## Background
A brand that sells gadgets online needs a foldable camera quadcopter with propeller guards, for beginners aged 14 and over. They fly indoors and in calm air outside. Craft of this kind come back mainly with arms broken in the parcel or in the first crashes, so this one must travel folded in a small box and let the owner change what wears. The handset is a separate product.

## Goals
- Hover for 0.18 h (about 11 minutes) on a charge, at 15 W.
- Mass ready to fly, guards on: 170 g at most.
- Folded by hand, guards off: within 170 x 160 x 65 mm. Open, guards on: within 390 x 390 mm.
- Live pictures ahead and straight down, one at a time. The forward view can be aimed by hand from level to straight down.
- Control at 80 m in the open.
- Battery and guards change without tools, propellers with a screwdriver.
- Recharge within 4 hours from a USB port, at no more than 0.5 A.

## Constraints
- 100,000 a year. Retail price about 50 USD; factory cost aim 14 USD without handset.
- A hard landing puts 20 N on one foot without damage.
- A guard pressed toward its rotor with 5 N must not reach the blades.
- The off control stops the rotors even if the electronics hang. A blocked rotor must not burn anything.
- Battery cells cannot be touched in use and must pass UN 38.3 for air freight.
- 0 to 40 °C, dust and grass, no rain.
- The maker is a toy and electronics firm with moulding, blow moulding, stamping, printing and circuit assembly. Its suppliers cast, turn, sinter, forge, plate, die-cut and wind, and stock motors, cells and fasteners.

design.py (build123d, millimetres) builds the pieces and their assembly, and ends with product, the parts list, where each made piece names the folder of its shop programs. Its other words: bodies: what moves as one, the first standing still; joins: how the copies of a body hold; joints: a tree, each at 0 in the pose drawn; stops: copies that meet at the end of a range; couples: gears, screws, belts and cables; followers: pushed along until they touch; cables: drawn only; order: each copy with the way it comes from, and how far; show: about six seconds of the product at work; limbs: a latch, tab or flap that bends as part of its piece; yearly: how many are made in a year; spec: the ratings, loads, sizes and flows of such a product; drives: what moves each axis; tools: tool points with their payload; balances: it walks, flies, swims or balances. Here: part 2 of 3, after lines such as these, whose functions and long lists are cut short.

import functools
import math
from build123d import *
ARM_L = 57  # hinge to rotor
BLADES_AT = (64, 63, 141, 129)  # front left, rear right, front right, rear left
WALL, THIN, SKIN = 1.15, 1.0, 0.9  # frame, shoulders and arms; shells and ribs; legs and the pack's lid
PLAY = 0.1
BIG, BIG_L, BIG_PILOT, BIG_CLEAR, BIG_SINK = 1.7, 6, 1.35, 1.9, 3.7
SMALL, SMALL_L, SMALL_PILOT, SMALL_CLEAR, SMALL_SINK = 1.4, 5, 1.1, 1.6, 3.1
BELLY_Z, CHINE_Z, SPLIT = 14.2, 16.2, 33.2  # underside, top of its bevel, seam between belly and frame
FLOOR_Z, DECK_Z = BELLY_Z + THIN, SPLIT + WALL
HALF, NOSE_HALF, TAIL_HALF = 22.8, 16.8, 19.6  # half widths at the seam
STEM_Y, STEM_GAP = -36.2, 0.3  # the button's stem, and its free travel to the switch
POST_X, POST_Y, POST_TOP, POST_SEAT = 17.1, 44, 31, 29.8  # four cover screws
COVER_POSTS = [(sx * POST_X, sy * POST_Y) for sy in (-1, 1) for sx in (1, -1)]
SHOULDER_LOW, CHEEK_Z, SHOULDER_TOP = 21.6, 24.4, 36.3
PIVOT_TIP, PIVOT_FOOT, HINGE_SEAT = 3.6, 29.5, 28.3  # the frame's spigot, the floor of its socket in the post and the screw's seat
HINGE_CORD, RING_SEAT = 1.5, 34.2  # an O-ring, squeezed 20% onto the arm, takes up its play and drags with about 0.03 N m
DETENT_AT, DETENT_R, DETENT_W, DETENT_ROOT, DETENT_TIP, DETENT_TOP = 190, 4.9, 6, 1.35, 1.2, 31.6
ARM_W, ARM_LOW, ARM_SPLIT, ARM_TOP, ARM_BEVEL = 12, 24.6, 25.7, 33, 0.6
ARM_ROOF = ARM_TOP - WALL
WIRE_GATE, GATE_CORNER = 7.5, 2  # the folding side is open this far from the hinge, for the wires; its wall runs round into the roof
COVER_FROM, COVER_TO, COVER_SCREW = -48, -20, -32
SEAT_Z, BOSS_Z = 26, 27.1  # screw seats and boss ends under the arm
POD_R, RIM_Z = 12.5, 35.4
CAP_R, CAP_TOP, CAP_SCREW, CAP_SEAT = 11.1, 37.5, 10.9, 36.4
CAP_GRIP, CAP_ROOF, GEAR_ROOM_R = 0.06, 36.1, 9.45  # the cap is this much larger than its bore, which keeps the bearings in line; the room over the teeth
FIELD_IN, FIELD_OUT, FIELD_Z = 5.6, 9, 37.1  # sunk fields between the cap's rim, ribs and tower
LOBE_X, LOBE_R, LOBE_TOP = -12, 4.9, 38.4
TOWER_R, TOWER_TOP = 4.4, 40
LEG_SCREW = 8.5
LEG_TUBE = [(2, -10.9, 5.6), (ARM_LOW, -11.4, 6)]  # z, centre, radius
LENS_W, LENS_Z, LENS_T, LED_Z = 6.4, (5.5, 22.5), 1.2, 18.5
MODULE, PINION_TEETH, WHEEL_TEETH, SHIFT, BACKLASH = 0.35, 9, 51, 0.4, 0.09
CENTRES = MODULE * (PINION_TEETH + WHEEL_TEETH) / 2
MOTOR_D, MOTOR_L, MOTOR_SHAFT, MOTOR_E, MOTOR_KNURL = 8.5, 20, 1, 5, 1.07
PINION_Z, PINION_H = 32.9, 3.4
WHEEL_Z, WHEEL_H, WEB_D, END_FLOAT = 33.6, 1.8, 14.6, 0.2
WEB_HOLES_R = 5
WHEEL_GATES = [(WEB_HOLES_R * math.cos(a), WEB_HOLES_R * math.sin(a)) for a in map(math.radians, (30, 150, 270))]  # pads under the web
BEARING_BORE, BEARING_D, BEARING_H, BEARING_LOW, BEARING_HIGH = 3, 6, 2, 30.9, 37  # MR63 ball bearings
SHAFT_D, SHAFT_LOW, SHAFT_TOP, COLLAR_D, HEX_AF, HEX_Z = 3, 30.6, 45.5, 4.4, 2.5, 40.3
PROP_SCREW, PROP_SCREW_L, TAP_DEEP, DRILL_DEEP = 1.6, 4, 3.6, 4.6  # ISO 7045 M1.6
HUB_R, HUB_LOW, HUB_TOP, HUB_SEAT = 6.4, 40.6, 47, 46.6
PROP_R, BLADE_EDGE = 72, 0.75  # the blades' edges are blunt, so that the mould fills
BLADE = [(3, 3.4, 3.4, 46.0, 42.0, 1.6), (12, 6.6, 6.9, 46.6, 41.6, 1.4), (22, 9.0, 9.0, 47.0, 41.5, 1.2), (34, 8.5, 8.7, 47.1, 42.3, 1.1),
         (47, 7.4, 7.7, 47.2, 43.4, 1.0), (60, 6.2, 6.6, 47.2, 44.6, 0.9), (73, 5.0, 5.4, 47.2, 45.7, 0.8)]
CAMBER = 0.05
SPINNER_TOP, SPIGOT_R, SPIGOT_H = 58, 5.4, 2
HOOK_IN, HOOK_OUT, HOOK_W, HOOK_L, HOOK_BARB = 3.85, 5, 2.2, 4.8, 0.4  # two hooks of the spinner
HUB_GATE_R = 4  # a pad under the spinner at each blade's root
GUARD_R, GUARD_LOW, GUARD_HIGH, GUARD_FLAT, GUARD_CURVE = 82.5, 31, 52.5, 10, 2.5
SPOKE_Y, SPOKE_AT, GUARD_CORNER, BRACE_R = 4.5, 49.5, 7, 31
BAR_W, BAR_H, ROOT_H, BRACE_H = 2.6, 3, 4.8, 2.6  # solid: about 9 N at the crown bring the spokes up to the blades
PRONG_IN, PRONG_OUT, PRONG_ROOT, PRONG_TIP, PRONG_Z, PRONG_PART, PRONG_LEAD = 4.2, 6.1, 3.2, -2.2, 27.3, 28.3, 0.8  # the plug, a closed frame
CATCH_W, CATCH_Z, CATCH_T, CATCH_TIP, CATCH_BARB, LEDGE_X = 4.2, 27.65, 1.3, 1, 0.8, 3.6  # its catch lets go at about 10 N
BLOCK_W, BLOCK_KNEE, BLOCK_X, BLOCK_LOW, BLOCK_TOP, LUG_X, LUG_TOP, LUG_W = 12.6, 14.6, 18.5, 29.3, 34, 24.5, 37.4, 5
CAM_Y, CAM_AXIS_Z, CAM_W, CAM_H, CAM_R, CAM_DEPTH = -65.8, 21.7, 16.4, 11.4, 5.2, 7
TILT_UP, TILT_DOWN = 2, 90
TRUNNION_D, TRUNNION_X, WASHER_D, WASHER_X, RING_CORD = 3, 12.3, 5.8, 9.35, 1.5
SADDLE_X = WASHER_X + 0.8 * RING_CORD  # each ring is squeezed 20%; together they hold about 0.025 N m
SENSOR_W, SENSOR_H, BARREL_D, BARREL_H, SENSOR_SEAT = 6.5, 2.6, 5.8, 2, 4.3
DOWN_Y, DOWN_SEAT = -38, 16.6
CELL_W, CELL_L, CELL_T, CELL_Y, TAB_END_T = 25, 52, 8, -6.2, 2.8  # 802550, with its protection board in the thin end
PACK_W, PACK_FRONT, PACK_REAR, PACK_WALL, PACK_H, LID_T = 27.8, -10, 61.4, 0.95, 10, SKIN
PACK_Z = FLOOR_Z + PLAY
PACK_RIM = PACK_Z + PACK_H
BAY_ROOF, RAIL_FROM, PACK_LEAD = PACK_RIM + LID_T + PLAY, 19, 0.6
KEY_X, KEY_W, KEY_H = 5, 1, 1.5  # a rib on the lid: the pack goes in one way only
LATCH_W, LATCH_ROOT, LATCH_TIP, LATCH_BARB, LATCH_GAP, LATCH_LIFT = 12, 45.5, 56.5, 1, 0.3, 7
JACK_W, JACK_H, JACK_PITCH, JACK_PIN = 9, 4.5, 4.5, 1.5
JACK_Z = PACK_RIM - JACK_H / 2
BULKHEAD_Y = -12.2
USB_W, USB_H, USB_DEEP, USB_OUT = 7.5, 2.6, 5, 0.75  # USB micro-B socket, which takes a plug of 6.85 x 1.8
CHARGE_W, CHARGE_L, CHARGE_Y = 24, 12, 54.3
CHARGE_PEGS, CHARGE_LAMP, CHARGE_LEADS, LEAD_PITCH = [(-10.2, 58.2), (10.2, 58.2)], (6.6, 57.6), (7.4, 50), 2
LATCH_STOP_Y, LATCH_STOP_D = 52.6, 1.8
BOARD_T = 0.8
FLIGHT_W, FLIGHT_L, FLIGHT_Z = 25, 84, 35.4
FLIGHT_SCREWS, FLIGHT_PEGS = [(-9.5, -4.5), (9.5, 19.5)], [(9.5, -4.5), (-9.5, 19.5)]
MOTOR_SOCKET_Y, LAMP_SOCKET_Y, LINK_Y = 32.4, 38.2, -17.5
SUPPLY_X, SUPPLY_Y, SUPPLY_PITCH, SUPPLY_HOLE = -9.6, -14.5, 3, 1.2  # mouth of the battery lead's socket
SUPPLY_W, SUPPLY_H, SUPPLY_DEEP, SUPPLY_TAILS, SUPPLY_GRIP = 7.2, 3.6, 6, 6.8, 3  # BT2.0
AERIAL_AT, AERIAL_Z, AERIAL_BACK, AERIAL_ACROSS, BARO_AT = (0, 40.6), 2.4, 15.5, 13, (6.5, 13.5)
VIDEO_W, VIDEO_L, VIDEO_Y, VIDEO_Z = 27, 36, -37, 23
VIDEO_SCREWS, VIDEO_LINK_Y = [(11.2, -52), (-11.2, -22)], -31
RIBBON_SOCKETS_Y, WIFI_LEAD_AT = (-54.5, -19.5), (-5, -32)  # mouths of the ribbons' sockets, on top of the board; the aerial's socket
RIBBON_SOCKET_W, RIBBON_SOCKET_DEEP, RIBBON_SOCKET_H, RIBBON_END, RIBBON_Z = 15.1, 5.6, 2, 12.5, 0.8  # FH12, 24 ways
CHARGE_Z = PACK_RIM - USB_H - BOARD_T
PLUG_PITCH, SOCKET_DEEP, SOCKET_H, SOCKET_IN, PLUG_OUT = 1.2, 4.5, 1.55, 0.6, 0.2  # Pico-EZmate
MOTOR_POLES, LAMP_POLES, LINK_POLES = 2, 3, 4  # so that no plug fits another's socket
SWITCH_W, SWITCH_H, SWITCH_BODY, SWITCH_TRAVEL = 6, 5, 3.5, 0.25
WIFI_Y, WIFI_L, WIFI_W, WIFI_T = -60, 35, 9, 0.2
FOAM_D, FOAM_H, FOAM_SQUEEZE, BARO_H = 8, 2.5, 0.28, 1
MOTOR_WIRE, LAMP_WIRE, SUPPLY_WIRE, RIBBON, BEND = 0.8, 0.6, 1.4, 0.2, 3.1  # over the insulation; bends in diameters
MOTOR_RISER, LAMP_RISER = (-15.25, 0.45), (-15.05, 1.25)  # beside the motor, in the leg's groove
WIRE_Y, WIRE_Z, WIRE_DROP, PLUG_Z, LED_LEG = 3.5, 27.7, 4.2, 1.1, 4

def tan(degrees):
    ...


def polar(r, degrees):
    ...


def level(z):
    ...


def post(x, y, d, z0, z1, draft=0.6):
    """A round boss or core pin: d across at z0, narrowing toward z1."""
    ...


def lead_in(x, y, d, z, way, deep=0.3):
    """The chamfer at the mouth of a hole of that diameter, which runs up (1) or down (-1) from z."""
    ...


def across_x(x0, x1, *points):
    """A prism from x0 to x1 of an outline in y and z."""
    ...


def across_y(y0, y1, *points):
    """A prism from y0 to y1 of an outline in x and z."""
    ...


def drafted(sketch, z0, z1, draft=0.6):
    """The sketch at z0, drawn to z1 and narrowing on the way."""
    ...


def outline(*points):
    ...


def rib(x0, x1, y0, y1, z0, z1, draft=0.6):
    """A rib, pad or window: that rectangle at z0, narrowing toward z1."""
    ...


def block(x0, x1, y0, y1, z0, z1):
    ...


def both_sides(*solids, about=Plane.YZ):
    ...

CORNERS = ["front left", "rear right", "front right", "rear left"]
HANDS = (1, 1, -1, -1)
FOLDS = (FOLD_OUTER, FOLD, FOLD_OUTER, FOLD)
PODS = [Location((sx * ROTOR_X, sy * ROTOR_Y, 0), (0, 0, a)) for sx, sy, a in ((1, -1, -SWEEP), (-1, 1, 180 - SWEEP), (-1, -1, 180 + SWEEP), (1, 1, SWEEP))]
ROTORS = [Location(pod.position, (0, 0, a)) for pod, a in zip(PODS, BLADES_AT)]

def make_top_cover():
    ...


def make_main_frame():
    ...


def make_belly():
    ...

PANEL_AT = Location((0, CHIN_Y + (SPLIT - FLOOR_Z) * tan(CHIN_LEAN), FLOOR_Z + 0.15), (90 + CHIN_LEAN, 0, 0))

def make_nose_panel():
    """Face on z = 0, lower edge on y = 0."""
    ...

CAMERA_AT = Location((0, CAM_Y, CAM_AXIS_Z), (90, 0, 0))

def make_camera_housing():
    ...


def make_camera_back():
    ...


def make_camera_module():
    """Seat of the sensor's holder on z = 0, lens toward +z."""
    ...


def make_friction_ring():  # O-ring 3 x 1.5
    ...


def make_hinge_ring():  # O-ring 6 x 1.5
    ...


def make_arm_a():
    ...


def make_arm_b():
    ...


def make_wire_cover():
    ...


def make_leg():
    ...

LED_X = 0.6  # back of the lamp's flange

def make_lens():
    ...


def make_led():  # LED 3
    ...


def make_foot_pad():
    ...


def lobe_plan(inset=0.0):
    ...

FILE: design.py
def cap_rooms():
    return [post(0, 0, 2 * (CAP_R - THIN - 0.05), ARM_TOP, CAP_ROOF), drafted(lobe_plan(WALL), ARM_TOP, LOBE_TOP - WALL),
            post(0, 0, BEARING_D - 0.04, CAP_ROOF, BEARING_HIGH + BEARING_H, 0), lead_in(0, 0, BEARING_D, CAP_ROOF, 1)]


def make_gear_cap():
    screws = [(0, CAP_SCREW), (0, -CAP_SCREW)]
    with BuildPart() as cap:
        add(post(0, 0, 2 * CAP_R + CAP_GRIP, ARM_TOP, RIM_Z, 0))
        crown = post(0, 0, 2 * CAP_R - 0.2, RIM_Z, CAP_TOP, 2)
        add(crown.fillet(0.8, crown.edges().group_by(Axis.Z)[-1]))
        # Sunk fields leave a rim, a ring round the tower and four ribs
        with BuildSketch(level(FIELD_Z)):
            Circle(FIELD_OUT)
            Circle(FIELD_IN, mode=Mode.SUBTRACT)
            Rectangle(2 * CAP_R, THIN, mode=Mode.SUBTRACT)
            Rectangle(SMALL_SINK + 1.5, 2 * CAP_R, mode=Mode.SUBTRACT)
        extrude(amount=1, mode=Mode.SUBTRACT)
        for solid, edge in ((drafted(lobe_plan(), ARM_TOP, LOBE_TOP), 1), (post(0, 0, 2 * TOWER_R, CAP_SEAT, TOWER_TOP, 3), 0.8)):
            add(solid.fillet(edge, solid.edges().group_by(Axis.Z)[-1]))
        add(cap_rooms(), mode=Mode.SUBTRACT)
        add(post(0, 0, 5, CAP_ROOF, TOWER_TOP, 0), mode=Mode.SUBTRACT)
        # Two ears lie on the arm's bosses, outside the teeth; the screw heads sit in scallops
        add([post(x, y, SMALL_SINK + 0.2, ARM_TOP, RIM_Z, 0) for x, y in screws], mode=Mode.SUBTRACT)
        add(both_sides(post(0, CAP_SCREW, SMALL_CLEAR + 2 * THIN, RIM_Z, CAP_SEAT, 0), block(-2.4, 2.4, GEAR_ROOM_R - 0.5, CAP_SCREW - 0.4, RIM_Z, CAP_SEAT), about=Plane.XZ))
        add(post(0, 0, 2 * GEAR_ROOM_R, ARM_TOP, CAP_ROOF, 0), mode=Mode.SUBTRACT)
        add([hole for x, y in screws for hole in (post(x, y, SMALL_SINK - PLAY, CAP_SEAT, CAP_TOP, 0), post(x, y, SMALL_CLEAR, RIM_Z, CAP_SEAT, 0))], mode=Mode.SUBTRACT)
    return cap.part


# ---- Rotor drive

def gear_outline(teeth, shift, addendum):
    """Involute teeth, 20 degrees, the first one on +x; backlash and tip clearance allow the centres 0.12 either way."""
    pitch = MODULE * teeth / 2
    base, root, tip = pitch * math.cos(math.radians(20)), pitch - MODULE * (1.3 - shift), pitch + MODULE * (addendum + shift)

    def half_angle(r):
        pressure = math.acos(min(base / r, 1))
        thick = MODULE * (math.pi / 2 + 2 * shift * tan(20)) - BACKLASH / 2
        return math.degrees(thick / (2 * pitch) + tan(20) - math.radians(20) - math.tan(pressure) + pressure)

    edges, step = [], 360 / teeth
    for k in range(teeth):
        up, down = ([polar(r, k * step + side * half_angle(r)) for r in (root, (root + tip) / 2, tip)] for side in (-1, 1))
        edges += [Edge.make_three_point_arc(*up), Edge.make_line(up[2], down[2]), Edge.make_three_point_arc(*down[::-1]), Edge.make_line(down[0], polar(root, (k + 1) * step - half_angle(root)))]
    return Face(Wire(edges))


def make_pinion():
    with BuildPart() as pinion:
        extrude(gear_outline(PINION_TEETH, SHIFT, 0.85), PINION_H, dir=(0, 0, 1))
        add([post(0, 0, MOTOR_SHAFT - 0.02, 0, PINION_H, 0), post(0, 0, MOTOR_SHAFT + 0.25, 0, 0.3, 30)], mode=Mode.SUBTRACT)
    return pinion.part


def make_main_gear():
    top = BEARING_HIGH - WHEEL_Z - END_FLOAT
    with BuildPart() as gear:
        extrude(gear_outline(WHEEL_TEETH, -SHIFT, 0.95), WHEEL_H, dir=(0, 0, 1))
        add([post(0, 0, WEB_D, WHEEL_H, WHEEL_H - 0.4, 20), post(0, 0, WEB_D, 0, 0.4, 20)], mode=Mode.SUBTRACT)
        add([post(0, 0, 5.4, 0, top - 0.8, 0), post(0, 0, 4.6, top - 0.8, top, 0)])
        with BuildSketch():
            with PolarLocations(WEB_HOLES_R, 6):
                Circle(1.35)
        extrude(amount=WHEEL_H, mode=Mode.SUBTRACT)
        add([post(x, y, 1.7, 0.5, 0, 15) for x, y in WHEEL_GATES])
        add([post(0, 0, SHAFT_D - 0.05, 0, top, 0), post(0, 0, SHAFT_D + 0.5, 0, 0.3, 45)], mode=Mode.SUBTRACT)
    return gear.part


def make_rotor_shaft():
    with BuildPart() as shaft:
        add([post(0, 0, SHAFT_D, SHAFT_LOW, HEX_Z, 0), post(0, 0, COLLAR_D, BEARING_LOW + BEARING_H, WHEEL_Z, 0)])
        chamfer(shaft.edges().group_by(Axis.Z)[0], 0.25)
        with BuildSketch(level(HEX_Z)):
            RegularPolygon(HEX_AF / 2, 6, major_radius=False)
        extrude(amount=SHAFT_TOP - HEX_Z)
        with Locations((0, 0, SHAFT_TOP)):
            Hole(PROP_SCREW / 2, TAP_DEEP)
            Hole(1.25 / 2, DRILL_DEEP)
    return shaft.part


def make_bearing_inner():
    with BuildPart() as ring:
        add(post(0, 0, 4, 0, BEARING_H, 0))
        Hole(BEARING_BORE / 2)
    return ring.part


def make_bearing_outer():
    with BuildPart() as ring:
        add(post(0, 0, BEARING_D, 0, BEARING_H, 0))
        add([post(0, 0, 5.1, 0, 0.2, 0), post(0, 0, 5.1, BEARING_H, BEARING_H - 0.2, 0)], mode=Mode.SUBTRACT)
        Hole(2.03)
    return ring.part


def make_motor_can():
    with BuildPart() as can:
        add(post(0, 0, MOTOR_D, 0, -MOTOR_L, 0))
        fillet(can.edges().group_by(Axis.Z)[-1], 0.4)
        add(post(0, 0, 3, 0, 0.5, 0))
        add([post(0, 0, MOTOR_D - 1, -MOTOR_L, 0.4 - MOTOR_L, 0), post(0, 0, MOTOR_SHAFT + 0.06, 0.5, 2 - MOTOR_L, 0)], mode=Mode.SUBTRACT)
    return can.part


def make_motor_shaft():
    with BuildPart() as shaft:
        add(post(0, 0, MOTOR_SHAFT, MOTOR_E, 3 - MOTOR_L, 0))
        chamfer(shaft.edges().group_by(Axis.Z)[-1], 0.1)
        with BuildSketch(level(MOTOR_E - 3.2)):  # straight knurl
            with PolarLocations(MOTOR_KNURL / 2 - 0.1, 8):
                RegularPolygon(0.1, 4)
        extrude(amount=2.8)
    return shaft.part


# ---- Propeller, spinner and guard

def camber_line(station):
    """Leading edge, crest and trailing edge of a blade that lies along +x and turns clockwise."""
    r, lead, trail, z_lead, z_trail, _ = station
    return Vector(r, -lead, z_lead), Vector(r, (trail - lead) / 2, (z_lead + z_trail) / 2 + CAMBER * (lead + trail)), Vector(r, trail, z_trail)


def blade_section(station):
    line = camber_line(station)
    upper, lower = ([p + Vector(0, 0, side * t / 2) for p, t in zip(line, (BLADE_EDGE, station[5], BLADE_EDGE))] for side in (1, -1))
    return Wire([Edge.make_three_point_arc(*upper), Edge.make_line(upper[2], lower[2]), Edge.make_three_point_arc(*lower[::-1]), Edge.make_line(lower[0], upper[0])])


def hub_room():
    return post(0, 0, 2 * (HUB_R - THIN), HUB_LOW, HUB_SEAT - THIN, 1)


def hook_windows():
    """Where the spinner's hooks pass through the hub's spigot and floor."""
    half = HOOK_W / 2 + PLAY
    return both_sides(rib(-half, half, HOOK_IN - HOOK_BARB - 0.2, HOOK_OUT + 0.07, HUB_TOP, HUB_SEAT - THIN), rib(-half - 0.03, half + 0.03, HOOK_IN - 0.5, HUB_R, HUB_TOP + SPIGOT_H, HUB_TOP), about=Plane.XZ)


@functools.cache
def make_propeller_a():
    with BuildPart() as propeller:
        add(Solid.make_loft([blade_section(s) for s in BLADE]))
        # Square tip with rounded corners
        with BuildSketch(level(HUB_LOW)):
            Polygon((0, -12), (50, -12), (PROP_R - 5, -5.9), (PROP_R, -4.6), (PROP_R, 5), (PROP_R - 5, 6.3), (50, 12), (0, 12), align=None)
            fillet(vertices().group_by(Axis.X)[-1], 2.5)
        extrude(amount=10, mode=Mode.INTERSECT)
        add(propeller.part.rotate(Axis.Z, 180))
        add([post(0, 0, 2 * HUB_R, HUB_LOW, HUB_TOP), post(0, 0, 2 * SPIGOT_R - PLAY, HUB_TOP, HUB_TOP + SPIGOT_H)])
        chamfer(propeller.edges().group_by(Axis.Z)[-1], 0.2)
        # Cored hub, with a hexagon socket and the screw's seat
        add([hub_room(), post(0, 0, 2 * (SPIGOT_R - THIN), HUB_TOP + SPIGOT_H, HUB_SEAT)], mode=Mode.SUBTRACT)
        add([post(0, 0, 5.1, HUB_SEAT - THIN, HUB_LOW), *both_sides(post(HUB_GATE_R, 0, 1.7, HUB_SEAT, HUB_TOP + SPIGOT_H))])
        # For each of the spinner's hooks a window, and a ledge that its barb snaps under
        add(both_sides(rib(-HOOK_W / 2 - 0.6, HOOK_W / 2 + 0.6, HOOK_OUT + 0.01, HUB_R - 0.7, HUB_SEAT - THIN, HUB_TOP - HOOK_L), about=Plane.XZ))
        add(hook_windows(), mode=Mode.SUBTRACT)
        with BuildSketch() as socket:
            RegularPolygon(HEX_AF / 2 + 0.05, 6, major_radius=False)
        add(drafted(socket, HUB_LOW, SHAFT_TOP, 0.55), mode=Mode.SUBTRACT)
        add([post(0, 0, PROP_SCREW + 0.2, SHAFT_TOP, HUB_SEAT, 0), post(0, 0, 3.4, HUB_LOW, HUB_LOW + 0.5, 45)], mode=Mode.SUBTRACT)
    return propeller.part


def make_propeller_b():
    with BuildPart() as propeller:
        add(make_propeller_a())
        mirror(about=Plane.XZ, mode=Mode.REPLACE)
    return propeller.part


def make_spinner():
    high = SPINNER_TOP - HUB_TOP
    with BuildPart() as spinner:
        with BuildSketch(Plane.XZ):
            with BuildLine():
                Polyline((SPIGOT_R, SPIGOT_H + PLAY), (SPIGOT_R, 0.25), (SPIGOT_R + 0.2, 0), (HUB_R + 0.15, 0))
                Spline((HUB_R + 0.15, 0), (6.15, 3.3), (4.6, 7.3), (2.2, high - 0.9), (0, high), tangents=((-0.03, 1), (-1, 0)))
                Line((0, high), (0, high - 1.2))
                Spline((0, high - 1.2), (1.5, high - 1.8), (3.6, 6.7), (5, 3.1), (SPIGOT_R, SPIGOT_H + PLAY), tangents=((1, -0.1), (0.3, -1)))
            make_face()
        revolve(axis=Axis.Z)
        # Two hooks reach down into the hub; their backs at 60 degrees draw the rim tight, and let go at about 20 N
        catch, barb, tip = -HOOK_L + 0.04, HOOK_OUT + HOOK_BARB, -HOOK_L - 1.4
        hook = across_x(-HOOK_W, HOOK_W, (HOOK_IN - PLAY, 6.4), (HOOK_IN, tip), (HOOK_OUT - 0.3, tip), (barb, catch - 0.45), (barb, catch - HOOK_BARB * tan(30)), (HOOK_OUT, catch),
                        (HOOK_OUT, 0), (HUB_R - 0.6, 0), (HUB_R - 1.1, 3.3))
        add(both_sides(hook & rib(-HOOK_W / 2 - PLAY, HOOK_W / 2 + PLAY, 0, HUB_R, 7, tip - 1), about=Plane.XZ))
    return spinner.part


def guard_z(x, y=0.0):
    out = math.hypot(x + ARM_L, y) - ARM_L - GUARD_FLAT
    return GUARD_LOW + (GUARD_HIGH - GUARD_LOW) * (max(out, 0) / (GUARD_R - GUARD_FLAT)) ** GUARD_CURVE


def bar(stations):
    """The guard's bar through stations in plan: place, heading and the bar's height."""
    sections = []
    for p, heading, high in stations:
        with BuildSketch(Plane((p.X, p.Y, guard_z(p.X, p.Y)), x_dir=polar(1, heading + 90), z_dir=polar(1, heading))) as section:
            RectangleRounded(BAR_W, high, 0.8)
        sections.append(section.sketch.face().outer_wire())
    return Solid.make_loft(sections)


def reach(start, way, radius):
    """How far it is from start along way to that radius."""
    return math.sqrt(start.dot(way) ** 2 - start.length ** 2 + radius ** 2) - start.dot(way)


def make_guard():
    start, way = Vector(POD_R, SPOKE_Y), polar(1, SPOKE_AT)
    inner = start + polar(GUARD_CORNER, SPOKE_AT - 90)
    spoke = reach(inner, way, GUARD_R - GUARD_CORNER)
    corner, joint = inner + way * spoke, start + way * reach(start, way, BRACE_R)
    arc, brace = (math.degrees(math.atan2(p.Y, p.X)) for p in (corner, joint))
    half = [(start + way * (spoke * t), SPOKE_AT, ROOT_H + (BAR_H - ROOT_H) * t) for t in (0, 0.2, 0.4, 0.6, 0.75, 0.86, 0.94, 1)]
    half += [(corner + polar(GUARD_CORNER, a + 90), a, BAR_H) for a in (SPOKE_AT + (arc - 90 - SPOKE_AT) * t for t in (0.25, 0.5, 0.75))]
    half += [(polar(GUARD_R, arc * t), arc * t - 90, BAR_H) for t in (1, 0.94, 0.85, 0.72, 0.55, 0.35, 0.12)]
    with BuildPart() as guard:
        add(bar(half + [(Vector(p.X, -p.Y), 180 - heading, high) for p, heading, high in half[::-1]]))
        add(bar([(polar(BRACE_R, brace * k / 4), brace * k / 4 - 90, BRACE_H) for k in range(4, -5, -1)]))
        # Root block, cored from below; it narrows toward the thumb lug, which rises from it
        root = outline((POD_R - 2.5, -BLOCK_W / 2), (BLOCK_KNEE, -BLOCK_W / 2), (BLOCK_X, -LUG_W / 2 - 0.3), (BLOCK_X, LUG_W / 2 + 0.3), (BLOCK_KNEE, BLOCK_W / 2), (POD_R - 2.5, BLOCK_W / 2))
        add([*(drafted(root, GUARD_LOW, z, 1) for z in (BLOCK_TOP, BLOCK_LOW)), rib(POD_R - 2.4, BLOCK_KNEE - 0.6, PLAY - BLOCK_W / 2, BLOCK_W / 2 - PLAY, BLOCK_LOW, PRONG_Z, 1)])
        add([*pod_room(), guard_rooms()[0]], mode=Mode.SUBTRACT)
        add(across_y(-LUG_W / 2, LUG_W / 2, (BLOCK_X - 2.8, BLOCK_TOP), (BLOCK_X - 0.06, BLOCK_TOP), (BLOCK_X, LUG_TOP - 2.6), (BLOCK_X + 1.4, LUG_TOP - 1.3), (BLOCK_X + 1.4, LUG_TOP), (BLOCK_X - 0.6, LUG_TOP)))
        with BuildSketch(level(LUG_TOP)) as lug:
            with Locations((BLOCK_X + 1, 0)):
                Rectangle(LUG_X - BLOCK_X - 1, LUG_W, align=(Align.MIN, Align.CENTER))
            fillet(lug.vertices().group_by(Axis.X)[-1], 1.8)
        extrude(amount=-1.3)
        # The plug: two stiff prongs, tied under the bearing's boss and chamfered at the tip
        top, tip = ARM_ROOF - PLAY, PRONG_TIP + PRONG_LEAD
        prong = outline((POD_R + 0.8, PRONG_ROOT), (POD_R + 0.8, PRONG_OUT), (tip, PRONG_OUT), (PRONG_TIP, PRONG_OUT - PRONG_LEAD), (PRONG_TIP, PRONG_IN), (2.5, PRONG_IN))
        add(both_sides(*(drafted(prong, PRONG_PART, z) for z in (top, PRONG_Z)), about=Plane.XZ))
        add([rib(PRONG_TIP, CATCH_TIP - 1, -PRONG_IN - 0.5, PRONG_IN + 0.5, PRONG_PART, z) for z in (PRONG_Z, CATCH_Z + CATCH_T - PLAY)])
        add([across_y(-BLOCK_W, BLOCK_W, (tip, z), (PRONG_TIP - PLAY, z), (PRONG_TIP - PLAY, z + way * (PRONG_LEAD + PLAY))) for z, way in ((top, -1), (PRONG_Z, 1))], mode=Mode.SUBTRACT)
        # Between them the catch, which ducks under the pod's ledge; its barb has a long ramp and a steep back
        back, crest = CATCH_Z + CATCH_T, CATCH_Z + CATCH_T + CATCH_BARB
        add(across_y(-CATCH_W / 2, CATCH_W / 2, (POD_R + 0.8, CATCH_Z), (POD_R + 0.8, back), (LEDGE_X + 0.05, back), (LEDGE_X - 0.45, crest), (LEDGE_X - 0.8, crest), (CATCH_TIP, back - 0.2), (CATCH_TIP, CATCH_Z)))
    return guard.part


def pod_room():
    """The pod's place, which the root block lies against: above and below the plug's parting."""
    return [post(0, 0, 2 * POD_R + 0.04, PRONG_PART, z, -0.6) for z in (CAP_TOP, ARM_LOW)]


def guard_rooms():
    """The hollow under the root block, and the air under the thumb lug."""
    hollow = outline((BLOCK_KNEE - 0.5, -4.2), (BLOCK_X - 1.2, -1.8), (BLOCK_X - 1.2, 1.8), (BLOCK_KNEE - 0.5, 4.2))
    return [drafted(hollow, BLOCK_LOW, BLOCK_TOP - 1.2), rib(BLOCK_X - 0.5, LUG_X + 1, -LUG_W / 2 - 0.5, LUG_W / 2 + 0.5, BLOCK_LOW, LUG_TOP - 0.6, 1)]


# ---- Battery pack

def pack_plan(inset=0.0):
    with BuildSketch() as plan:
        with Locations((0, (PACK_FRONT + PACK_REAR) / 2)):
            RectangleRounded(PACK_W - 2 * inset, PACK_REAR - PACK_FRONT - 2 * inset, 1.6 - inset)
    return plan.face()


def pack_rooms():
    """The hollow, and the notches for the two sockets."""
    return [drafted(pack_plan(PACK_WALL), PACK_RIM, PACK_Z + PACK_WALL), rib(-JACK_W / 2 - 0.1, JACK_W / 2 + 0.1, PACK_FRONT - 1, PACK_FRONT + 2, PACK_RIM, PACK_RIM - JACK_H),
            rib(-USB_W / 2 - 0.15, USB_W / 2 + 0.15, PACK_REAR - 2, PACK_REAR + 1, PACK_RIM, PACK_RIM - USB_H)]


def make_battery_case():
    with BuildPart() as case:
        add(drafted(pack_plan(), PACK_RIM, PACK_Z))
        add(pack_rooms(), mode=Mode.SUBTRACT)
        add(across_x(-HALF, HALF, (PACK_FRONT, PACK_Z), (PACK_FRONT + PACK_LEAD + PLAY, PACK_Z), (PACK_FRONT, PACK_Z + PACK_LEAD + PLAY)), mode=Mode.SUBTRACT)
        # A pull tab with a lip for the fingernail on each side of the charging plug's grip
        add(both_sides(rib(6.2, 12, PACK_REAR - 0.5, PACK_REAR + 4, PACK_RIM, PACK_RIM - 1.3), rib(6.2, 12, PACK_REAR + 2.8, PACK_REAR + 4, PACK_RIM, PACK_RIM - 2.6)))
        # Posts of the charging board, the rear ones with pegs
        add([post(x, y, d, PACK_Z + PACK_WALL, CHARGE_Z) for x, y in CHARGE_PEGS for y, d in ((y, 2.3), (CHARGE_Y - 2, 1.5))])
        add([post(x, y, 1.5, CHARGE_Z, CHARGE_Z + BOARD_T, 4) for x, y in CHARGE_PEGS])
        # The latch is a tongue of the floor, with a ramped barb
        with BuildSketch(level(PACK_Z)):
            with Locations((0, LATCH_ROOT)):
                Rectangle(LATCH_W + 2, LATCH_TIP - LATCH_ROOT + 1, align=(Align.CENTER, Align.MIN))
                Rectangle(LATCH_W, LATCH_TIP - LATCH_ROOT, align=(Align.CENTER, Align.MIN), mode=Mode.SUBTRACT)
        extrude(amount=PACK_WALL, mode=Mode.SUBTRACT)
        with BuildSketch(Plane.YZ):
            Polygon((LATCH_TIP - 5, PACK_Z), (LATCH_TIP - 0.8, PACK_Z - LATCH_BARB), (LATCH_TIP, PACK_Z - LATCH_BARB), (LATCH_TIP, PACK_Z), align=None)
        extrude(amount=LATCH_W / 2, both=True)
    return case.part


def make_battery_lid():
    top = PACK_RIM + LID_T
    with BuildPart() as lid:
        extrude(pack_plan().translate((0, 0, PACK_RIM)), LID_T, dir=(0, 0, 1))
        add(across_x(-HALF, HALF, (PACK_FRONT - PLAY, top), (PACK_FRONT + 2 * PACK_LEAD, top), (PACK_FRONT - PLAY, top - 0.45)), mode=Mode.SUBTRACT)
        add(rib(KEY_X, KEY_X + KEY_W, PACK_FRONT + 2 * PACK_LEAD, PACK_REAR - 0.2, top, top + KEY_H))
        # Tongues that locate it and take the cement; pads that hold the charging board down, and a pin through that which stops the latch
        inner = PACK_W / 2 - PACK_WALL - 0.05
        add(both_sides(*(rib(inner - THIN, inner, y0, y1, PACK_RIM, PACK_RIM - 1.2) for y0, y1 in ((PACK_FRONT + 2, CELL_Y + 3), (CELL_Y + CELL_L + 1, PACK_REAR - 6)))))
        add(both_sides(rib(USB_W / 2 + 0.5, 8.5, PACK_REAR - PACK_WALL - THIN - 0.05, PACK_REAR - PACK_WALL - 0.05, PACK_RIM, PACK_RIM - 1.2)))
        add([post(x, y, 2.2, PACK_RIM, CHARGE_Z + BOARD_T) for x, y in CHARGE_PEGS])
        add(post(0, LATCH_STOP_Y, LATCH_STOP_D, PACK_RIM, PACK_Z + PACK_WALL + (LATCH_STOP_Y + LATCH_STOP_D / 2 - LATCH_ROOT) * tan(LATCH_LIFT)))
        # The only opening lies beyond the cell: it shows the charging lamp, and vents the pack
        add(post(CHARGE_LAMP[0] + 0.8, CHARGE_LAMP[1], 1.2, PACK_RIM, top, 0), mode=Mode.SUBTRACT)
    return lid.part


def make_cell():
    with BuildPart() as cell:
        add(block(-CELL_W / 2, CELL_W / 2, 3.5, CELL_L, 0, CELL_T))
        fillet(cell.edges().filter_by(Axis.Y), 2.4)
        add(block(-CELL_W / 2 + 1, CELL_W / 2 - 1, 0, 3.5, 0.4, TAB_END_T))  # the protection board under its tape
    return cell.part


def jack_body(y0, y1, wall0, wall1):
    """A connector's body from y0 to y1, with a flange on each side of the wall that it drops into."""
    return [block(-JACK_W / 2, JACK_W / 2, y0, y1, -JACK_H / 2, JACK_H / 2), *(block(-JACK_W / 2 - 1, JACK_W / 2 + 1, a, b, -JACK_H / 2, JACK_H / 2) for a, b in ((wall0 - 0.8, wall0), (wall1, wall1 + 0.8)))]


def jack_pins(d, y0, y1):
    return both_sides(Solid.make_cylinder(d / 2, y1 - y0, Plane((JACK_PITCH / 2, y0, 0), z_dir=(0, 1, 0))))


def make_pack_socket():
    with BuildPart() as socket:
        add(jack_body(PACK_FRONT - 0.85, PACK_FRONT + 5, PACK_FRONT - 0.05, PACK_FRONT + PACK_WALL + PLAY))
        add(jack_pins(JACK_PIN + 0.04, PACK_FRONT - 1, PACK_FRONT + 3.8), mode=Mode.SUBTRACT)
    return socket.part


def make_bay_plug():
    with BuildPart() as plug:
        add(jack_body(BULKHEAD_Y - 3.5, PACK_FRONT - 0.9, BULKHEAD_Y - 1.2, BULKHEAD_Y))
        add(jack_pins(JACK_PIN, PACK_FRONT - 1, PACK_FRONT + 3.3))
        chamfer(plug.edges().group_by(Axis.Y)[-1], 0.4)
    return plug.part

# ---- Boards and their fittings

def make_flight_board():
    with BuildPart() as board:
        with BuildSketch():
            RectangleRounded(FLIGHT_W, FLIGHT_L, 1)
            with Locations(*FLIGHT_SCREWS, *FLIGHT_PEGS):
                Circle(SMALL_CLEAR / 2, mode=Mode.SUBTRACT)
            with Locations((SUPPLY_X + SUPPLY_TAILS, SUPPLY_Y)), GridLocations(0, SUPPLY_PITCH, 1, 2):
                Circle(SUPPLY_HOLE / 2, mode=Mode.SUBTRACT)
            with Locations(AERIAL_AT):
                Circle(0.4, mode=Mode.SUBTRACT)
        extrude(amount=BOARD_T)
    return board.part


def make_video_board():
    with BuildPart() as board:
        with BuildSketch():
            RectangleRounded(VIDEO_W, VIDEO_L, 1)
            with Locations(*((x, y - VIDEO_Y) for x, y in VIDEO_SCREWS)):
                Circle(SMALL_CLEAR / 2, mode=Mode.SUBTRACT)
        extrude(amount=BOARD_T)
    return board.part


def make_charging_board():
    with BuildPart() as board:
        with BuildSketch():
            RectangleRounded(CHARGE_W, CHARGE_L, 1)
            with Locations((0, -CHARGE_Y)):
                with Locations(*CHARGE_PEGS):
                    Circle(SMALL_CLEAR / 2, mode=Mode.SUBTRACT)
                with Locations((0, LATCH_STOP_Y)):
                    Circle(LATCH_STOP_D / 2 + PLAY, mode=Mode.SUBTRACT)
                with Locations(CHARGE_LEADS), GridLocations(LEAD_PITCH, 0, 3, 1):
                    Circle(0.3, mode=Mode.SUBTRACT)
        extrude(amount=BOARD_T)
    return board.part


def plug_body(poles, grow=0.0):
    """What is pushed down into the socket; the narrower end, where the wires leave, keys it."""
    half = poles * PLUG_PITCH / 2 + grow
    return [block(0.7 - SOCKET_DEEP - grow, -0.8 + grow, -half - 0.3, half + 0.3, 0.3, SOCKET_H + PLAY), block(-0.9, PLUG_OUT, PLAY - half, half - PLAY, 0.6, SOCKET_H + PLAY)]


def board_socket(poles):
    """On z = 0, its mouth on x = 0, facing +x."""
    half = poles * PLUG_PITCH / 2 + 0.9
    with BuildPart() as socket:
        add(block(-SOCKET_DEEP, 0, -half, half, 0, SOCKET_H))
        add(plug_body(poles, -0.015), mode=Mode.SUBTRACT)
    return socket.part


def crimp_plug(poles):
    with BuildPart() as plug:
        add(plug_body(poles))
    return plug.part


def make_socket():
    return board_socket(LINK_POLES)


def make_plug():
    return crimp_plug(LINK_POLES)


def make_motor_socket():
    return board_socket(MOTOR_POLES)


def make_motor_plug():
    return crimp_plug(MOTOR_POLES)


def make_lamp_socket():
    return board_socket(LAMP_POLES)


def make_lamp_plug():
    return crimp_plug(LAMP_POLES)


def supply_nose(grow=0.0):
    """What slides into the supply socket; one cut corner keys it."""
    half, low, high = SUPPLY_W / 2 - 0.7 + grow, 0.7 - grow, SUPPLY_H - 0.7 + grow
    return across_x(1.5 - SUPPLY_DEEP, 0, (-half, low), (half, low), (half, high - 1), (half - 1, high), (-half, high))


def make_supply_socket():
    """On z = 0, its mouth on x = 0, facing +x; its two tails bend down through the board."""
    with BuildPart() as socket:
        add(block(-SUPPLY_DEEP, 0, -SUPPLY_W / 2, SUPPLY_W / 2, 0, SUPPLY_H))
        add(supply_nose(-0.015), mode=Mode.SUBTRACT)
        y, z = SUPPLY_PITCH / 2, SUPPLY_H / 2
        add(both_sides(post(-SUPPLY_TAILS, y, 1, -BOARD_T - 0.6, z, 0), block(-SUPPLY_TAILS - 0.55, -SUPPLY_DEEP, y - 0.55, y + 0.55, z - 0.5, z + 0.5), about=Plane.XZ))
    return socket.part


def make_supply_plug():
    with BuildPart() as plug:
        add([supply_nose(), block(0, SUPPLY_GRIP, 0.4 - SUPPLY_W / 2, SUPPLY_W / 2 - 0.4, 0.3, SUPPLY_H - 0.3)])
    return plug.part


def make_ribbon_socket():
    """On z = 0, its mouth on x = 0, facing +x, with its flap shut."""
    with BuildPart() as socket:
        add(block(-RIBBON_SOCKET_DEEP, 0, -RIBBON_SOCKET_W / 2, RIBBON_SOCKET_W / 2, 0, RIBBON_SOCKET_H))
        add(block(-3, 0, -RIBBON_END / 2 - 0.05, RIBBON_END / 2 + 0.05, RIBBON_Z - 0.15, RIBBON_Z + 0.15), mode=Mode.SUBTRACT)
    return socket.part


def make_charging_socket():
    """USB micro-B: on z = 0, its mouth on x = 0, facing +x."""
    with BuildPart() as socket:
        add(block(-USB_DEEP, 0, -USB_W / 2, USB_W / 2, 0, USB_H))
        add(across_x(-3.5, 0, (-2.7, 0.35), (2.7, 0.35), (3.45, 1.1), (3.45, 2.2), (-3.45, 2.2), (-3.45, 1.1)), mode=Mode.SUBTRACT)
        add(block(-3.5, -0.8, -2.5, 2.5, 1.3, 1.9))
    return socket.part


def make_switch_body():
    with BuildPart() as body:
        add(block(-SWITCH_W / 2, SWITCH_W / 2, -SWITCH_W / 2, SWITCH_W / 2, 0, SWITCH_BODY))
        add(both_sides(*both_sides(block(2.7, 4.5, 1.9, 2.6, 0, 0.3)), about=Plane.XZ))
        add(post(0, 0, 3.6, SWITCH_BODY, SWITCH_BODY - 0.8 - SWITCH_TRAVEL, 0), mode=Mode.SUBTRACT)
    return body.part


def make_switch_button():
    with BuildPart() as button:
        add(post(0, 0, 3.5, SWITCH_BODY - 0.8, SWITCH_H, 0))
        chamfer(button.edges().group_by(Axis.Z)[-1], 0.15)
    return button.part


def make_radio_aerial():
    """A quarter-wave wire that stands in the board's rear edge and runs out into the tail, clear of all copper."""
    with BuildPart() as aerial:
        with BuildLine() as path:
            FilletPolyline((0, 0, -0.5), (0, 0, AERIAL_Z), (0, AERIAL_BACK, AERIAL_Z), (AERIAL_ACROSS, AERIAL_BACK, AERIAL_Z), radius=1.3)
        with BuildSketch(level(-0.5)):
            Circle(0.38)
        sweep(path=path.line)
    return aerial.part


def make_wifi_aerial():
    """A self-adhesive dipole on film, which lies across the nose, far from the cell."""
    with BuildPart() as aerial:
        with BuildSketch():
            RectangleRounded(WIFI_L, WIFI_W, 1)
        extrude(amount=WIFI_T)
        add(block(-1.5, 1.5, -1, WIFI_W / 2, WIFI_T, WIFI_T + 1))  # the lead's solder joint
    return aerial.part


def make_barometer_foam():
    with BuildPart() as foam:
        add(post(0, 0, FOAM_D, 0, FOAM_H, 0))
    return foam.part


def screw(d, length, head, high, tip):
    """A pan-head screw with a cross recess: bearing face on z = 0, shank toward -z."""
    with BuildPart() as part:
        with BuildSketch(Plane.XZ):
            Polygon((0, -length), (tip[0] / 2, -length), (d / 2, tip[1] - length), (d / 2, 0), (head / 2, 0), (head / 2, 0.55 * high), (0.35 * head, high), (0, high), align=None)
        revolve(axis=Axis.Z)
        with BuildSketch(level(high)):
            Rectangle(0.55 * head, 0.14 * head)
            Rectangle(0.14 * head, 0.55 * head)
        extrude(amount=-0.55 * high, mode=Mode.SUBTRACT)
    return part.part


def make_body_screw():
    return screw(BIG, BIG_L, 3.2, 1.4, (0.3, 1.36))


def make_small_screw():
    return screw(SMALL, SMALL_L, 2.7, 1.16, (0.3, 1.12))


def make_propeller_screw():
    return screw(PROP_SCREW, PROP_SCREW_L, 3.2, 1.3, (1.2, 0.2))


# ---- Where the copies lie

def at(place, x=0.0, y=0.0, z=0.0):
    """A point of that place's axes, in the product's."""
    return [round(v, 3) for v in (place * Pos(x, y, z)).position]


def toward(place, x=0.0, y=0.0, z=0.0):
    """A direction of that place's axes, in the product's."""
    return [round(v, 4) for v in ((place * Pos(x, y, z)).position - place.position).normalized()]


UPWARD = Rot(180, 0, 0)  # a screw that is driven from below
MOTORS = [pod * Pos(-CENTRES, 0, ARM_ROOF) for pod in PODS]
FLIGHT_TOP, VIDEO_TOP = FLIGHT_Z + BOARD_T, VIDEO_Z + BOARD_T
MOTOR_SOCKETS, LAMP_SOCKETS = ([Location((sx * (FLIGHT_W / 2 - SOCKET_IN), sy * y, FLIGHT_TOP), (0, 0, 90 - 90 * sx)) for sx, sy in ((1, -1), (-1, 1), (-1, -1), (1, 1))]
                               for y in (MOTOR_SOCKET_Y, LAMP_SOCKET_Y))
SUPPLY_AT = Location((SUPPLY_X, SUPPLY_Y, FLIGHT_TOP), (0, 0, 180))
LINK_SOCKETS = [Location((FLIGHT_W / 2 - SOCKET_IN, LINK_Y, FLIGHT_TOP)), Location((VIDEO_W / 2 - SOCKET_IN, VIDEO_LINK_Y, VIDEO_TOP))]
SWITCH_AT = Location((0, STEM_Y, FLIGHT_TOP))

if __name__ == "__main__":
    arm_a, arm_b, propeller_a, propeller_b = make_arm_a(), make_arm_b(), make_propeller_a(), make_propeller_b()
    wire_cover, leg, lens, led, foot_pad, gear_cap = make_wire_cover(), make_leg(), make_lens(), make_led(), make_foot_pad(), make_gear_cap()
    motor_can, motor_shaft, pinion, main_gear, rotor_shaft = make_motor_can(), make_motor_shaft(), make_pinion(), make_main_gear(), make_rotor_shaft()
    inner_ring, outer_ring, spinner, guard = make_bearing_inner(), make_bearing_outer(), make_spinner(), make_guard()
    camera_module, friction_ring, hinge_ring, socket, plug = make_camera_module(), make_friction_ring(), make_hinge_ring(), make_socket(), make_plug()
    motor_socket, motor_plug, lamp_socket, lamp_plug, ribbon_socket = make_motor_socket(), make_motor_plug(), make_lamp_socket(), make_lamp_plug(), make_ribbon_socket()
    body_screw, small_screw, propeller_screw = make_body_screw(), make_small_screw(), make_propeller_screw()
    assembly = Compound(children=[
        Location() * make_belly(),  # Belly-1
        Location() * make_main_frame(),  # Main frame-1
        Location() * make_top_cover(),  # Top cover-1
        PANEL_AT * make_nose_panel(),  # Nose panel-1
        CAMERA_AT * make_camera_housing(),  # Camera housing-1
        CAMERA_AT * make_camera_back(),  # Camera back-1
        CAMERA_AT * Pos(0, 0, SENSOR_SEAT) * camera_module,  # Camera module-1
        Pos(0, DOWN_Y, DOWN_SEAT) * Rot(0, 180, 0) * camera_module,  # Camera module-2
        *[Location((s * (WASHER_X + SADDLE_X) / 2, CAM_Y, CAM_AXIS_Z), (0, 90, 0)) * friction_ring for s in (1, -1)],  # Friction ring
        Pos(0, 0, FLIGHT_Z) * make_flight_board(),  # Flight board-1
        Pos(0, VIDEO_Y, VIDEO_Z) * make_video_board(),  # Video board-1
        SWITCH_AT * make_switch_body(),  # Switch body-1
        SWITCH_AT * make_switch_button(),  # Switch button-1
        *[place * socket for place in LINK_SOCKETS],  # Socket
        *[place * plug for place in LINK_SOCKETS],  # Plug
        *[place * motor_socket for place in MOTOR_SOCKETS],  # Motor socket
        *[place * motor_plug for place in MOTOR_SOCKETS],  # Motor plug
        *[place * lamp_socket for place in LAMP_SOCKETS],  # Lamp socket
        *[place * lamp_plug for place in LAMP_SOCKETS],  # Lamp plug
        SUPPLY_AT * make_supply_socket(),  # Supply socket-1
        SUPPLY_AT * make_supply_plug(),  # Supply plug-1
        *[Location((0, y, VIDEO_TOP), (0, 0, a)) * ribbon_socket for y, a in zip(RIBBON_SOCKETS_Y, (-90, 90))],  # Ribbon socket
        Pos(*AERIAL_AT, FLIGHT_Z) * make_radio_aerial(),  # Radio aerial-1
        Pos(0, WIFI_Y, DECK_Z) * make_wifi_aerial(),  # WiFi aerial-1
        Pos(*BARO_AT, FLIGHT_TOP + BARO_H) * make_barometer_foam(),  # Barometer foam-1
        Pos(0, 0, JACK_Z) * make_bay_plug(),  # Bay plug-1
        Location() * make_battery_case(),  # Battery case-1
        Location() * make_battery_lid(),  # Battery lid-1
        Pos(0, CELL_Y, PACK_Z + PACK_WALL + PLAY) * make_cell(),  # Cell-1
        Pos(0, 0, JACK_Z) * make_pack_socket(),  # Pack socket-1
        Pos(0, CHARGE_Y, CHARGE_Z) * make_charging_board(),  # Charging board-1
        Location((0, CHARGE_Y + CHARGE_L / 2 + USB_OUT, CHARGE_Z + BOARD_T), (0, 0, 90)) * make_charging_socket(),  # Charging socket-1
        *[pod * arm_a for pod in PODS[:2]],  # Arm A
        *[pod * arm_b for pod in PODS[2:]],  # Arm B
        *[pod * Pos(-ARM_L, 0, (ARM_TOP + RING_SEAT) / 2) * hinge_ring for pod in PODS],  # Hinge ring
        *[pod * wire_cover for pod in PODS],  # Wire cover
        *[pod * leg for pod in PODS],  # Leg
        *[pod * lens for pod in PODS],  # Light lens
        *[pod * Location((LED_X, 0, LED_Z), (0, 90, 90)) * led for pod in PODS],  # LED
        *[pod * Pos(LEG_TUBE[0][1], 0, 0) * foot_pad for pod in PODS],  # Foot pad
        *[pod * gear_cap for pod in PODS],  # Gear cap
        *[place * motor_can for place in MOTORS],  # Motor can
        *[place * motor_shaft for place in MOTORS],  # Motor shaft
        *[pod * Pos(-CENTRES, 0, PINION_Z) * pinion for pod in PODS],  # Pinion
        *[pod * Pos(0, 0, WHEEL_Z) * main_gear for pod in PODS],  # Main gear
        *[rotor * rotor_shaft for rotor in ROTORS],  # Rotor shaft
        *[pod * Pos(0, 0, z) * inner_ring for z in (BEARING_LOW, BEARING_HIGH) for pod in PODS],  # Bearing inner ring
        *[pod * Pos(0, 0, z) * outer_ring for z in (BEARING_LOW, BEARING_HIGH) for pod in PODS],  # Bearing outer ring
        *[rotor * propeller_a for rotor in ROTORS[:2]],  # Propeller A
        *[rotor * propeller_b for rotor in ROTORS[2:]],  # Propeller B
        *[rotor * Pos(0, 0, HUB_SEAT) * propeller_screw for rotor in ROTORS],  # Propeller screw
        *[rotor * Pos(0, 0, HUB_TOP) * spinner for rotor in ROTORS],  # Spinner
        *[pod * guard for pod in PODS],  # Guard
        *[pod * Pos(-ARM_L, 0, HINGE_SEAT) * UPWARD * body_screw for pod in PODS],  # Hinge screw
        *[Pos(x, y, POST_SEAT) * UPWARD * body_screw for x, y in COVER_POSTS],  # Cover screw
        *[pod * Pos(0, s * CAP_SCREW, CAP_SEAT) * small_screw for s in (1, -1) for pod in PODS],  # Cap screw
        *[pod * Pos(x, y, SEAT_Z) * UPWARD * small_screw for x, y in ((0, LEG_SCREW), (0, -LEG_SCREW), (COVER_SCREW, 0)) for pod in PODS],  # Arm screw
        *[Pos(x, y, z) * small_screw for places, z in ((FLIGHT_SCREWS, FLIGHT_TOP), (VIDEO_SCREWS, VIDEO_TOP)) for x, y in places],  # Board screw
    ])


# ---- The product

def made(folder, material="ABS", finish="black plastic", **more):
    return {"folder": folder, "material": material, "finish": finish, **more}


def bought(name, material, finish, grams, **more):
    return {"bought": name, "material": material, "finish": finish, "grams": grams, **more}


MOTOR = "coreless motor 8.5 x 20, knurled shaft 1, 3.7 V, 46000 rpm"
BEARING = "ball bearing MR63, 3 x 6 x 2"
SWITCH = "tactile switch 6 x 6 x 5, surface mount, 1.6 N"
ARMS = ["Arm A-1", "Arm A-2", "Arm B-1", "Arm B-2"]
PROPELLERS = ["Propeller A-1", "Propeller A-2", "Propeller B-1", "Propeller B-2"]
UP, DOWN = [0, 0, 1], [0, 0, -1]
GUARD_OFF = 160  # a guard is free of its pod after 17 and is laid aside
bodies, joins, joints, stops, couples, drives, limbs, followers, cables, order = {"body": []}, [], [], [], [], [], [], [], [], []

for k, (corner, pod, hand, fold, arm, propeller) in enumerate(zip(CORNERS, PODS, HANDS, FOLDS, ARMS, PROPELLERS)):
    n, m, outward = k + 1, k + 5, toward(pod, 1)
    bodies[f"{corner} arm"] = [arm, *(f"{piece}-{n}" for piece in ("Wire cover", "Leg", "Light lens", "LED", "Foot pad", "Gear cap", "Motor can")),
                               *(f"{piece}-{i}" for piece in ("Bearing outer ring", "Cap screw", "Arm screw") for i in (n, m)), f"Arm screw-{k + 9}"]
    bodies[f"{corner} rotor"] = [propeller, *(f"{piece}-{n}" for piece in ("Rotor shaft", "Main gear", "Propeller screw", "Spinner", "Bearing inner ring")), f"Bearing inner ring-{m}"]
    bodies[f"{corner} motor"] = [f"Motor shaft-{n}", f"Pinion-{n}"]
    bodies[f"{corner} guard"] = [f"Guard-{n}"]
    # The inner rings are only a push fit, so the shaft floats 0.2 until lift seats the gear's hub under the upper one, with 0.5 still over its teeth; shoulders trap the outer rings
    joins += [[f"Motor can-{n}", arm, "press"], [f"Bearing outer ring-{n}", arm, "press"], [f"Bearing outer ring-{m}", f"Gear cap-{n}", "press"],
              [f"Pinion-{n}", f"Motor shaft-{n}", "press"], [f"Main gear-{n}", f"Rotor shaft-{n}", "press"], [f"Spinner-{n}", propeller, "snap"], [f"Gear cap-{n}", arm, "press"],
              [f"Bearing inner ring-{n}", f"Rotor shaft-{n}", "press"], [f"Bearing inner ring-{m}", f"Rotor shaft-{n}", "press"],
              [f"LED-{n}", f"Light lens-{n}", "glue"], [f"Light lens-{n}", f"Leg-{n}", "glue"], [f"Foot pad-{n}", f"Leg-{n}", "snap"]]
    # The guards are pulled off and the blades turned along the arms before folding
    folding = {f"{c} rotor": round((p.orientation.Z if c == corner else -hand * 18) - a) % 180 for c, p, a in zip(CORNERS, PODS, BLADES_AT)}
    joints += [{"name": f"{corner} fold", "type": "hinge", "on": "body", "moves": f"{corner} arm", "at": at(pod, -ARM_L, 0, SPLIT), "axis": [0, 0, hand], "range": [0, fold],
                "holds_by": [f"Hinge ring-{n}", arm], "after": folding | {f"{c} guard": GUARD_OFF for c in CORNERS}},
               {"name": f"{corner} rotor", "type": "hinge", "on": f"{corner} arm", "moves": f"{corner} rotor", "at": at(pod, 0, 0, WHEEL_Z), "axis": UP},
               {"name": f"{corner} motor", "type": "hinge", "on": f"{corner} arm", "moves": f"{corner} motor", "at": at(MOTORS[k]), "axis": UP},
               {"name": f"{corner} guard", "type": "slide", "on": f"{corner} arm", "moves": f"{corner} guard", "at": at(pod, POD_R, 0, GUARD_LOW), "axis": outward, "range": [0, GUARD_OFF],
                "comes_out": True, "holds_by": [f"Guard-{n}", arm]}]
    # The detent finger and the guard's catch bend at their roots; the ridge lies 0.6 deep in the finger, and the barb 0.7 behind the ledge
    tip, root = pod * Pos(-ARM_L, 0, 0) * Rot(0, 0, hand * DETENT_AT), SHOULDER_LOW + WALL + 0.2
    ends = [at(tip, x, y) for x in (DETENT_R - PLAY, DETENT_R + DETENT_ROOT - PLAY) for y in (-DETENT_W / 2, DETENT_W / 2)]
    limbs.append({"name": f"{corner} detent", "of": "Belly-1", "box": [[pick(p[0] for p in ends), pick(p[1] for p in ends), z] for pick, z in ((min, CHEEK_Z + 0.3), (max, DETENT_TOP + 0.1))],
                  "at": at(tip, DETENT_R + DETENT_ROOT / 2, 0, root), "axis": toward(tip, y=1), "range": [0, 4.9]})
    limbs.append({"name": f"{corner} guard catch", "of": f"Guard-{n}", "box": [[CATCH_TIP - 0.4, -CATCH_W / 2 - 0.4, PRONG_Z], [POD_R - 0.4, CATCH_W / 2 + 0.4, GUARD_LOW]],
                  "at": at(pod, POD_R - 0.4, 0, CATCH_Z + CATCH_T / 2), "axis": toward(pod, y=-1), "range": [0, 5.5]})
    followers += [{"joint": f"{corner} {limb}", "between": [f"{corner} {limb}", arm], "toward": -1} for limb in ("detent", "guard catch")]
    stops += [{"joint": f"{corner} fold", "at": end, "between": [arm, "Belly-1"]} for end in (0, fold)]
    couples.append({"follows": f"{corner} motor", "drive": f"{corner} rotor", "ratio": -WHEEL_TEETH / PINION_TEETH, "between": [f"Pinion-{n}", f"Main gear-{n}"]})
    drives.append({"joint": f"{corner} rotor", "by": [f"Motor can-{n}", f"Motor shaft-{n}"], "rated": 0.005, "peak": 0.007, "speed": 34000})
    order.append({"group": f"{corner} arm", "steps": [
        {"put": [arm]},
        {"group": f"{corner} motor", "steps": [{"put": [f"Motor can-{n}", f"Motor shaft-{n}"]}, {"put": [f"Pinion-{n}"], "from": UP, "travel": 6}]},
        {"put": [f"@{corner} motor"], "from": DOWN, "travel": 14},
        {"put": [f"Bearing outer ring-{n}", f"Bearing inner ring-{n}"], "from": UP, "travel": 8},
        {"group": f"{corner} shaft", "steps": [{"put": [f"Rotor shaft-{n}"]}, {"put": [f"Main gear-{n}"], "from": UP, "travel": 14}]},
        {"put": [f"@{corner} shaft"], "from": UP, "travel": 8},
        {"group": f"{corner} cap", "steps": [{"put": [f"Gear cap-{n}"]}, {"put": [f"Bearing outer ring-{m}", f"Bearing inner ring-{m}"], "from": DOWN, "travel": 8}]},
        {"put": [f"@{corner} cap"], "from": UP, "travel": 15},
        {"put": [f"Cap screw-{n}", f"Cap screw-{m}"], "from": UP, "travel": 8},
        {"group": f"{corner} leg", "steps": [
            {"put": [f"Leg-{n}"]}, {"put": [f"Foot pad-{n}"], "from": DOWN, "travel": 5},
            {"group": f"{corner} light", "steps": [{"put": [f"Light lens-{n}"]}, {"put": [f"LED-{n}"], "from": toward(pod, -1), "travel": 7}]},
            {"put": [f"@{corner} light"], "from": outward, "travel": 18}]},
        {"put": [f"@{corner} leg"], "from": DOWN, "travel": 20},
        {"put": [f"Arm screw-{n}", f"Arm screw-{m}"], "from": DOWN, "travel": 8},
        # With the arm on its back, the motor's and the lamp's leads are laid in the channel, and the cover goes over them
        {"put": [f"Wire cover-{n}"], "from": DOWN, "travel": 6},
        {"put": [f"Arm screw-{k + 9}"], "from": DOWN, "travel": 8}]})

bodies["camera"] = ["Camera housing-1", "Camera back-1", "Camera module-1", "Friction ring-1", "Friction ring-2"]
bodies["switch"] = ["Switch button-1"]
bodies["battery"] = ["Battery case-1", "Battery lid-1", "Cell-1", "Pack socket-1", "Charging board-1", "Charging socket-1"]
# Cell and aerial are stuck down with tape, the foam by its own backing, and the plugs click into their sockets
ON_FLIGHT_BOARD = ["Socket-1", "Supply socket-1", *(f"{kind} socket-{i}" for kind in ("Motor", "Lamp") for i in range(1, 5))]
ON_VIDEO_BOARD = ["Socket-2", "Ribbon socket-1", "Ribbon socket-2"]
ARM_PLUGS = [f"{kind} plug-{i}" for kind in ("Motor", "Lamp") for i in range(1, 5)]
joins += [["Camera back-1", "Camera housing-1", "glue"], ["Camera module-1", "Camera housing-1", "glue"], ["Camera module-2", "Belly-1", "glue"],
          ["Battery lid-1", "Battery case-1", "glue"], ["Cell-1", "Battery case-1", "glue"], ["Barometer foam-1", "Top cover-1", "glue"], ["WiFi aerial-1", "Main frame-1", "glue"],
          *([copy, "Flight board-1", "solder"] for copy in ("Switch body-1", "Radio aerial-1", *ON_FLIGHT_BOARD)), *([copy, "Video board-1", "solder"] for copy in ON_VIDEO_BOARD),
          ["Charging socket-1", "Charging board-1", "solder"], ["Plug-1", "Socket-1", "press"], ["Plug-2", "Socket-2", "press"],
          *([plug, plug.replace("plug", "socket"), "press"] for plug in ("Supply plug-1", *ARM_PLUGS))]
joints += [{"name": "camera tilt", "type": "hinge", "on": "body", "moves": "camera", "at": at(CAMERA_AT), "axis": [1, 0, 0], "range": [-TILT_UP, TILT_DOWN], "holds_by": ["Friction ring-1", "Belly-1"]},
           {"name": "battery", "type": "slide", "on": "body", "moves": "battery", "at": [0, PACK_REAR, JACK_Z], "axis": [0, 1, 0], "range": [0, PACK_REAR - PACK_FRONT + 2], "comes_out": True,
            "holds_by": ["Battery case-1", "Belly-1"], "after": {"battery latch": LATCH_LIFT}},
           # The finger bends the cover's tongue, whose stem presses the switch; the switch's own dome returns it
           {"name": "power switch", "type": "slide", "on": "body", "moves": "switch", "at": at(SWITCH_AT, z=SWITCH_H), "axis": DOWN, "range": [0, SWITCH_TRAVEL],
            "holds_by": ["Switch button-1", "Switch body-1"]}]
stops += [{"joint": "camera tilt", "at": -TILT_UP, "between": ["Camera housing-1", "Nose panel-1"]}, {"joint": "camera tilt", "at": TILT_DOWN, "between": ["Camera housing-1", "Belly-1"]},
          {"joint": "battery", "at": 0, "between": ["Pack socket-1", "Bay plug-1"]},
          {"joint": "power switch", "at": SWITCH_TRAVEL, "between": ["Switch button-1", "Switch body-1"]}]
limbs += [{"name": "battery latch", "of": "Battery case-1", "box": [[-LATCH_W / 2 - 0.4, LATCH_ROOT + 0.5, BELLY_Z], [LATCH_W / 2 + 0.4, LATCH_TIP + 0.4, PACK_Z + 2]],
           "at": [0, LATCH_ROOT + 0.5, PACK_Z + PACK_WALL / 2], "axis": [1, 0, 0], "range": [0, LATCH_LIFT]}]


def lead(d, finish, corners, radius=None):
    """A cable from the first (body, point) to the last, bent round each corner between them; it hangs free past the corner where it changes body."""
    points = [Vector(p) for _, p in corners]
    ways = [(b - a).normalized() for a, b in zip(points, points[1:])]
    through = [(corners[0][0], points[0], ways[0])]
    for k in range(1, len(points) - 1):
        angle = ways[k - 1].get_angle(ways[k])
        back = (radius or BEND * d) * tan(angle / 2) if angle > 30 else 0.35 * min((points[k] - points[i]).length for i in (k - 1, k + 1))
        if corners[k - 1][0] == corners[k][0]:
            through += [(corners[k][0], points[k] - ways[k - 1] * back, ways[k - 1]), (corners[k][0], points[k] + ways[k] * back, ways[k])]
    through.append((corners[-1][0], points[-1], ways[-1]))
    apart = [stop for k, stop in enumerate(through) if k in (0, len(through) - 1) or min((stop[1] - p).length for p in (through[k - 1][1], points[-1])) > 0.3]
    return {"d": d, "finish": finish, "through": [[body, [round(v, 3) for v in p], [round(v, 4) for v in way]] for body, p, way in apart]}


def on(body, *points):
    return [(body, p) for p in points]


# Each arm's two leads: under the motor, up the leg's groove, along the channel, round the folding side of the hub, and up through the deck
for corner, pod, hand, motor_place, lamp_place in zip(CORNERS, PODS, HANDS, MOTOR_SOCKETS, LAMP_SOCKETS):
    for k, (d, side) in enumerate(((MOTOR_WIRE, 1), (MOTOR_WIRE, -1), (LAMP_WIRE, 1), (LAMP_WIRE, -1))):
        if d == MOTOR_WIRE:
            z, (x, y), low = WIRE_Z, MOTOR_RISER, ARM_ROOF - MOTOR_L - BEND * d
            start = [(-CENTRES + 0.2, side * 1.9, ARM_ROOF - MOTOR_L + 0.4), (-CENTRES + 0.2, side * 1.9, low)]
            end = motor_place * Pos(PLUG_OUT, hand * side * PLUG_PITCH / 2, PLUG_Z)
        else:
            z, (x, y), low = WIRE_Z + 0.85, LAMP_RISER, ARM_ROOF - MOTOR_L - 3.8
            start = [(LED_X - LED_LEG, side * 1.25, LED_Z), (LED_X - LED_LEG - 2, side * 1.25, LED_Z), (LED_X - LED_LEG - 2, side * 1.25, low)]
            end = lamp_place * Pos(PLUG_OUT, hand * side * PLUG_PITCH, PLUG_Z)
        beside = side * 0.45
        arm_way = [*start, (x, side * y, low), (x, side * y, z), (COVER_TO - 1, side * y, z), (COVER_SCREW + 4, WIRE_Y + beside, z), (WIRE_GATE - ARM_L, WIRE_Y + beside, z)]
        drop = at(end, WIRE_DROP)
        cables.append(lead(d, "black rubber", on(f"{corner} arm", *(at(pod, x, hand * y, z) for x, y, z in arm_way))
                           + on("body", at(pod, -ARM_L, hand * (WIRE_Y + 2 + beside), z), at(pod, -ARM_L - 19, hand * (4.5 - k), z), [*drop[:2], z], drop, at(end))))
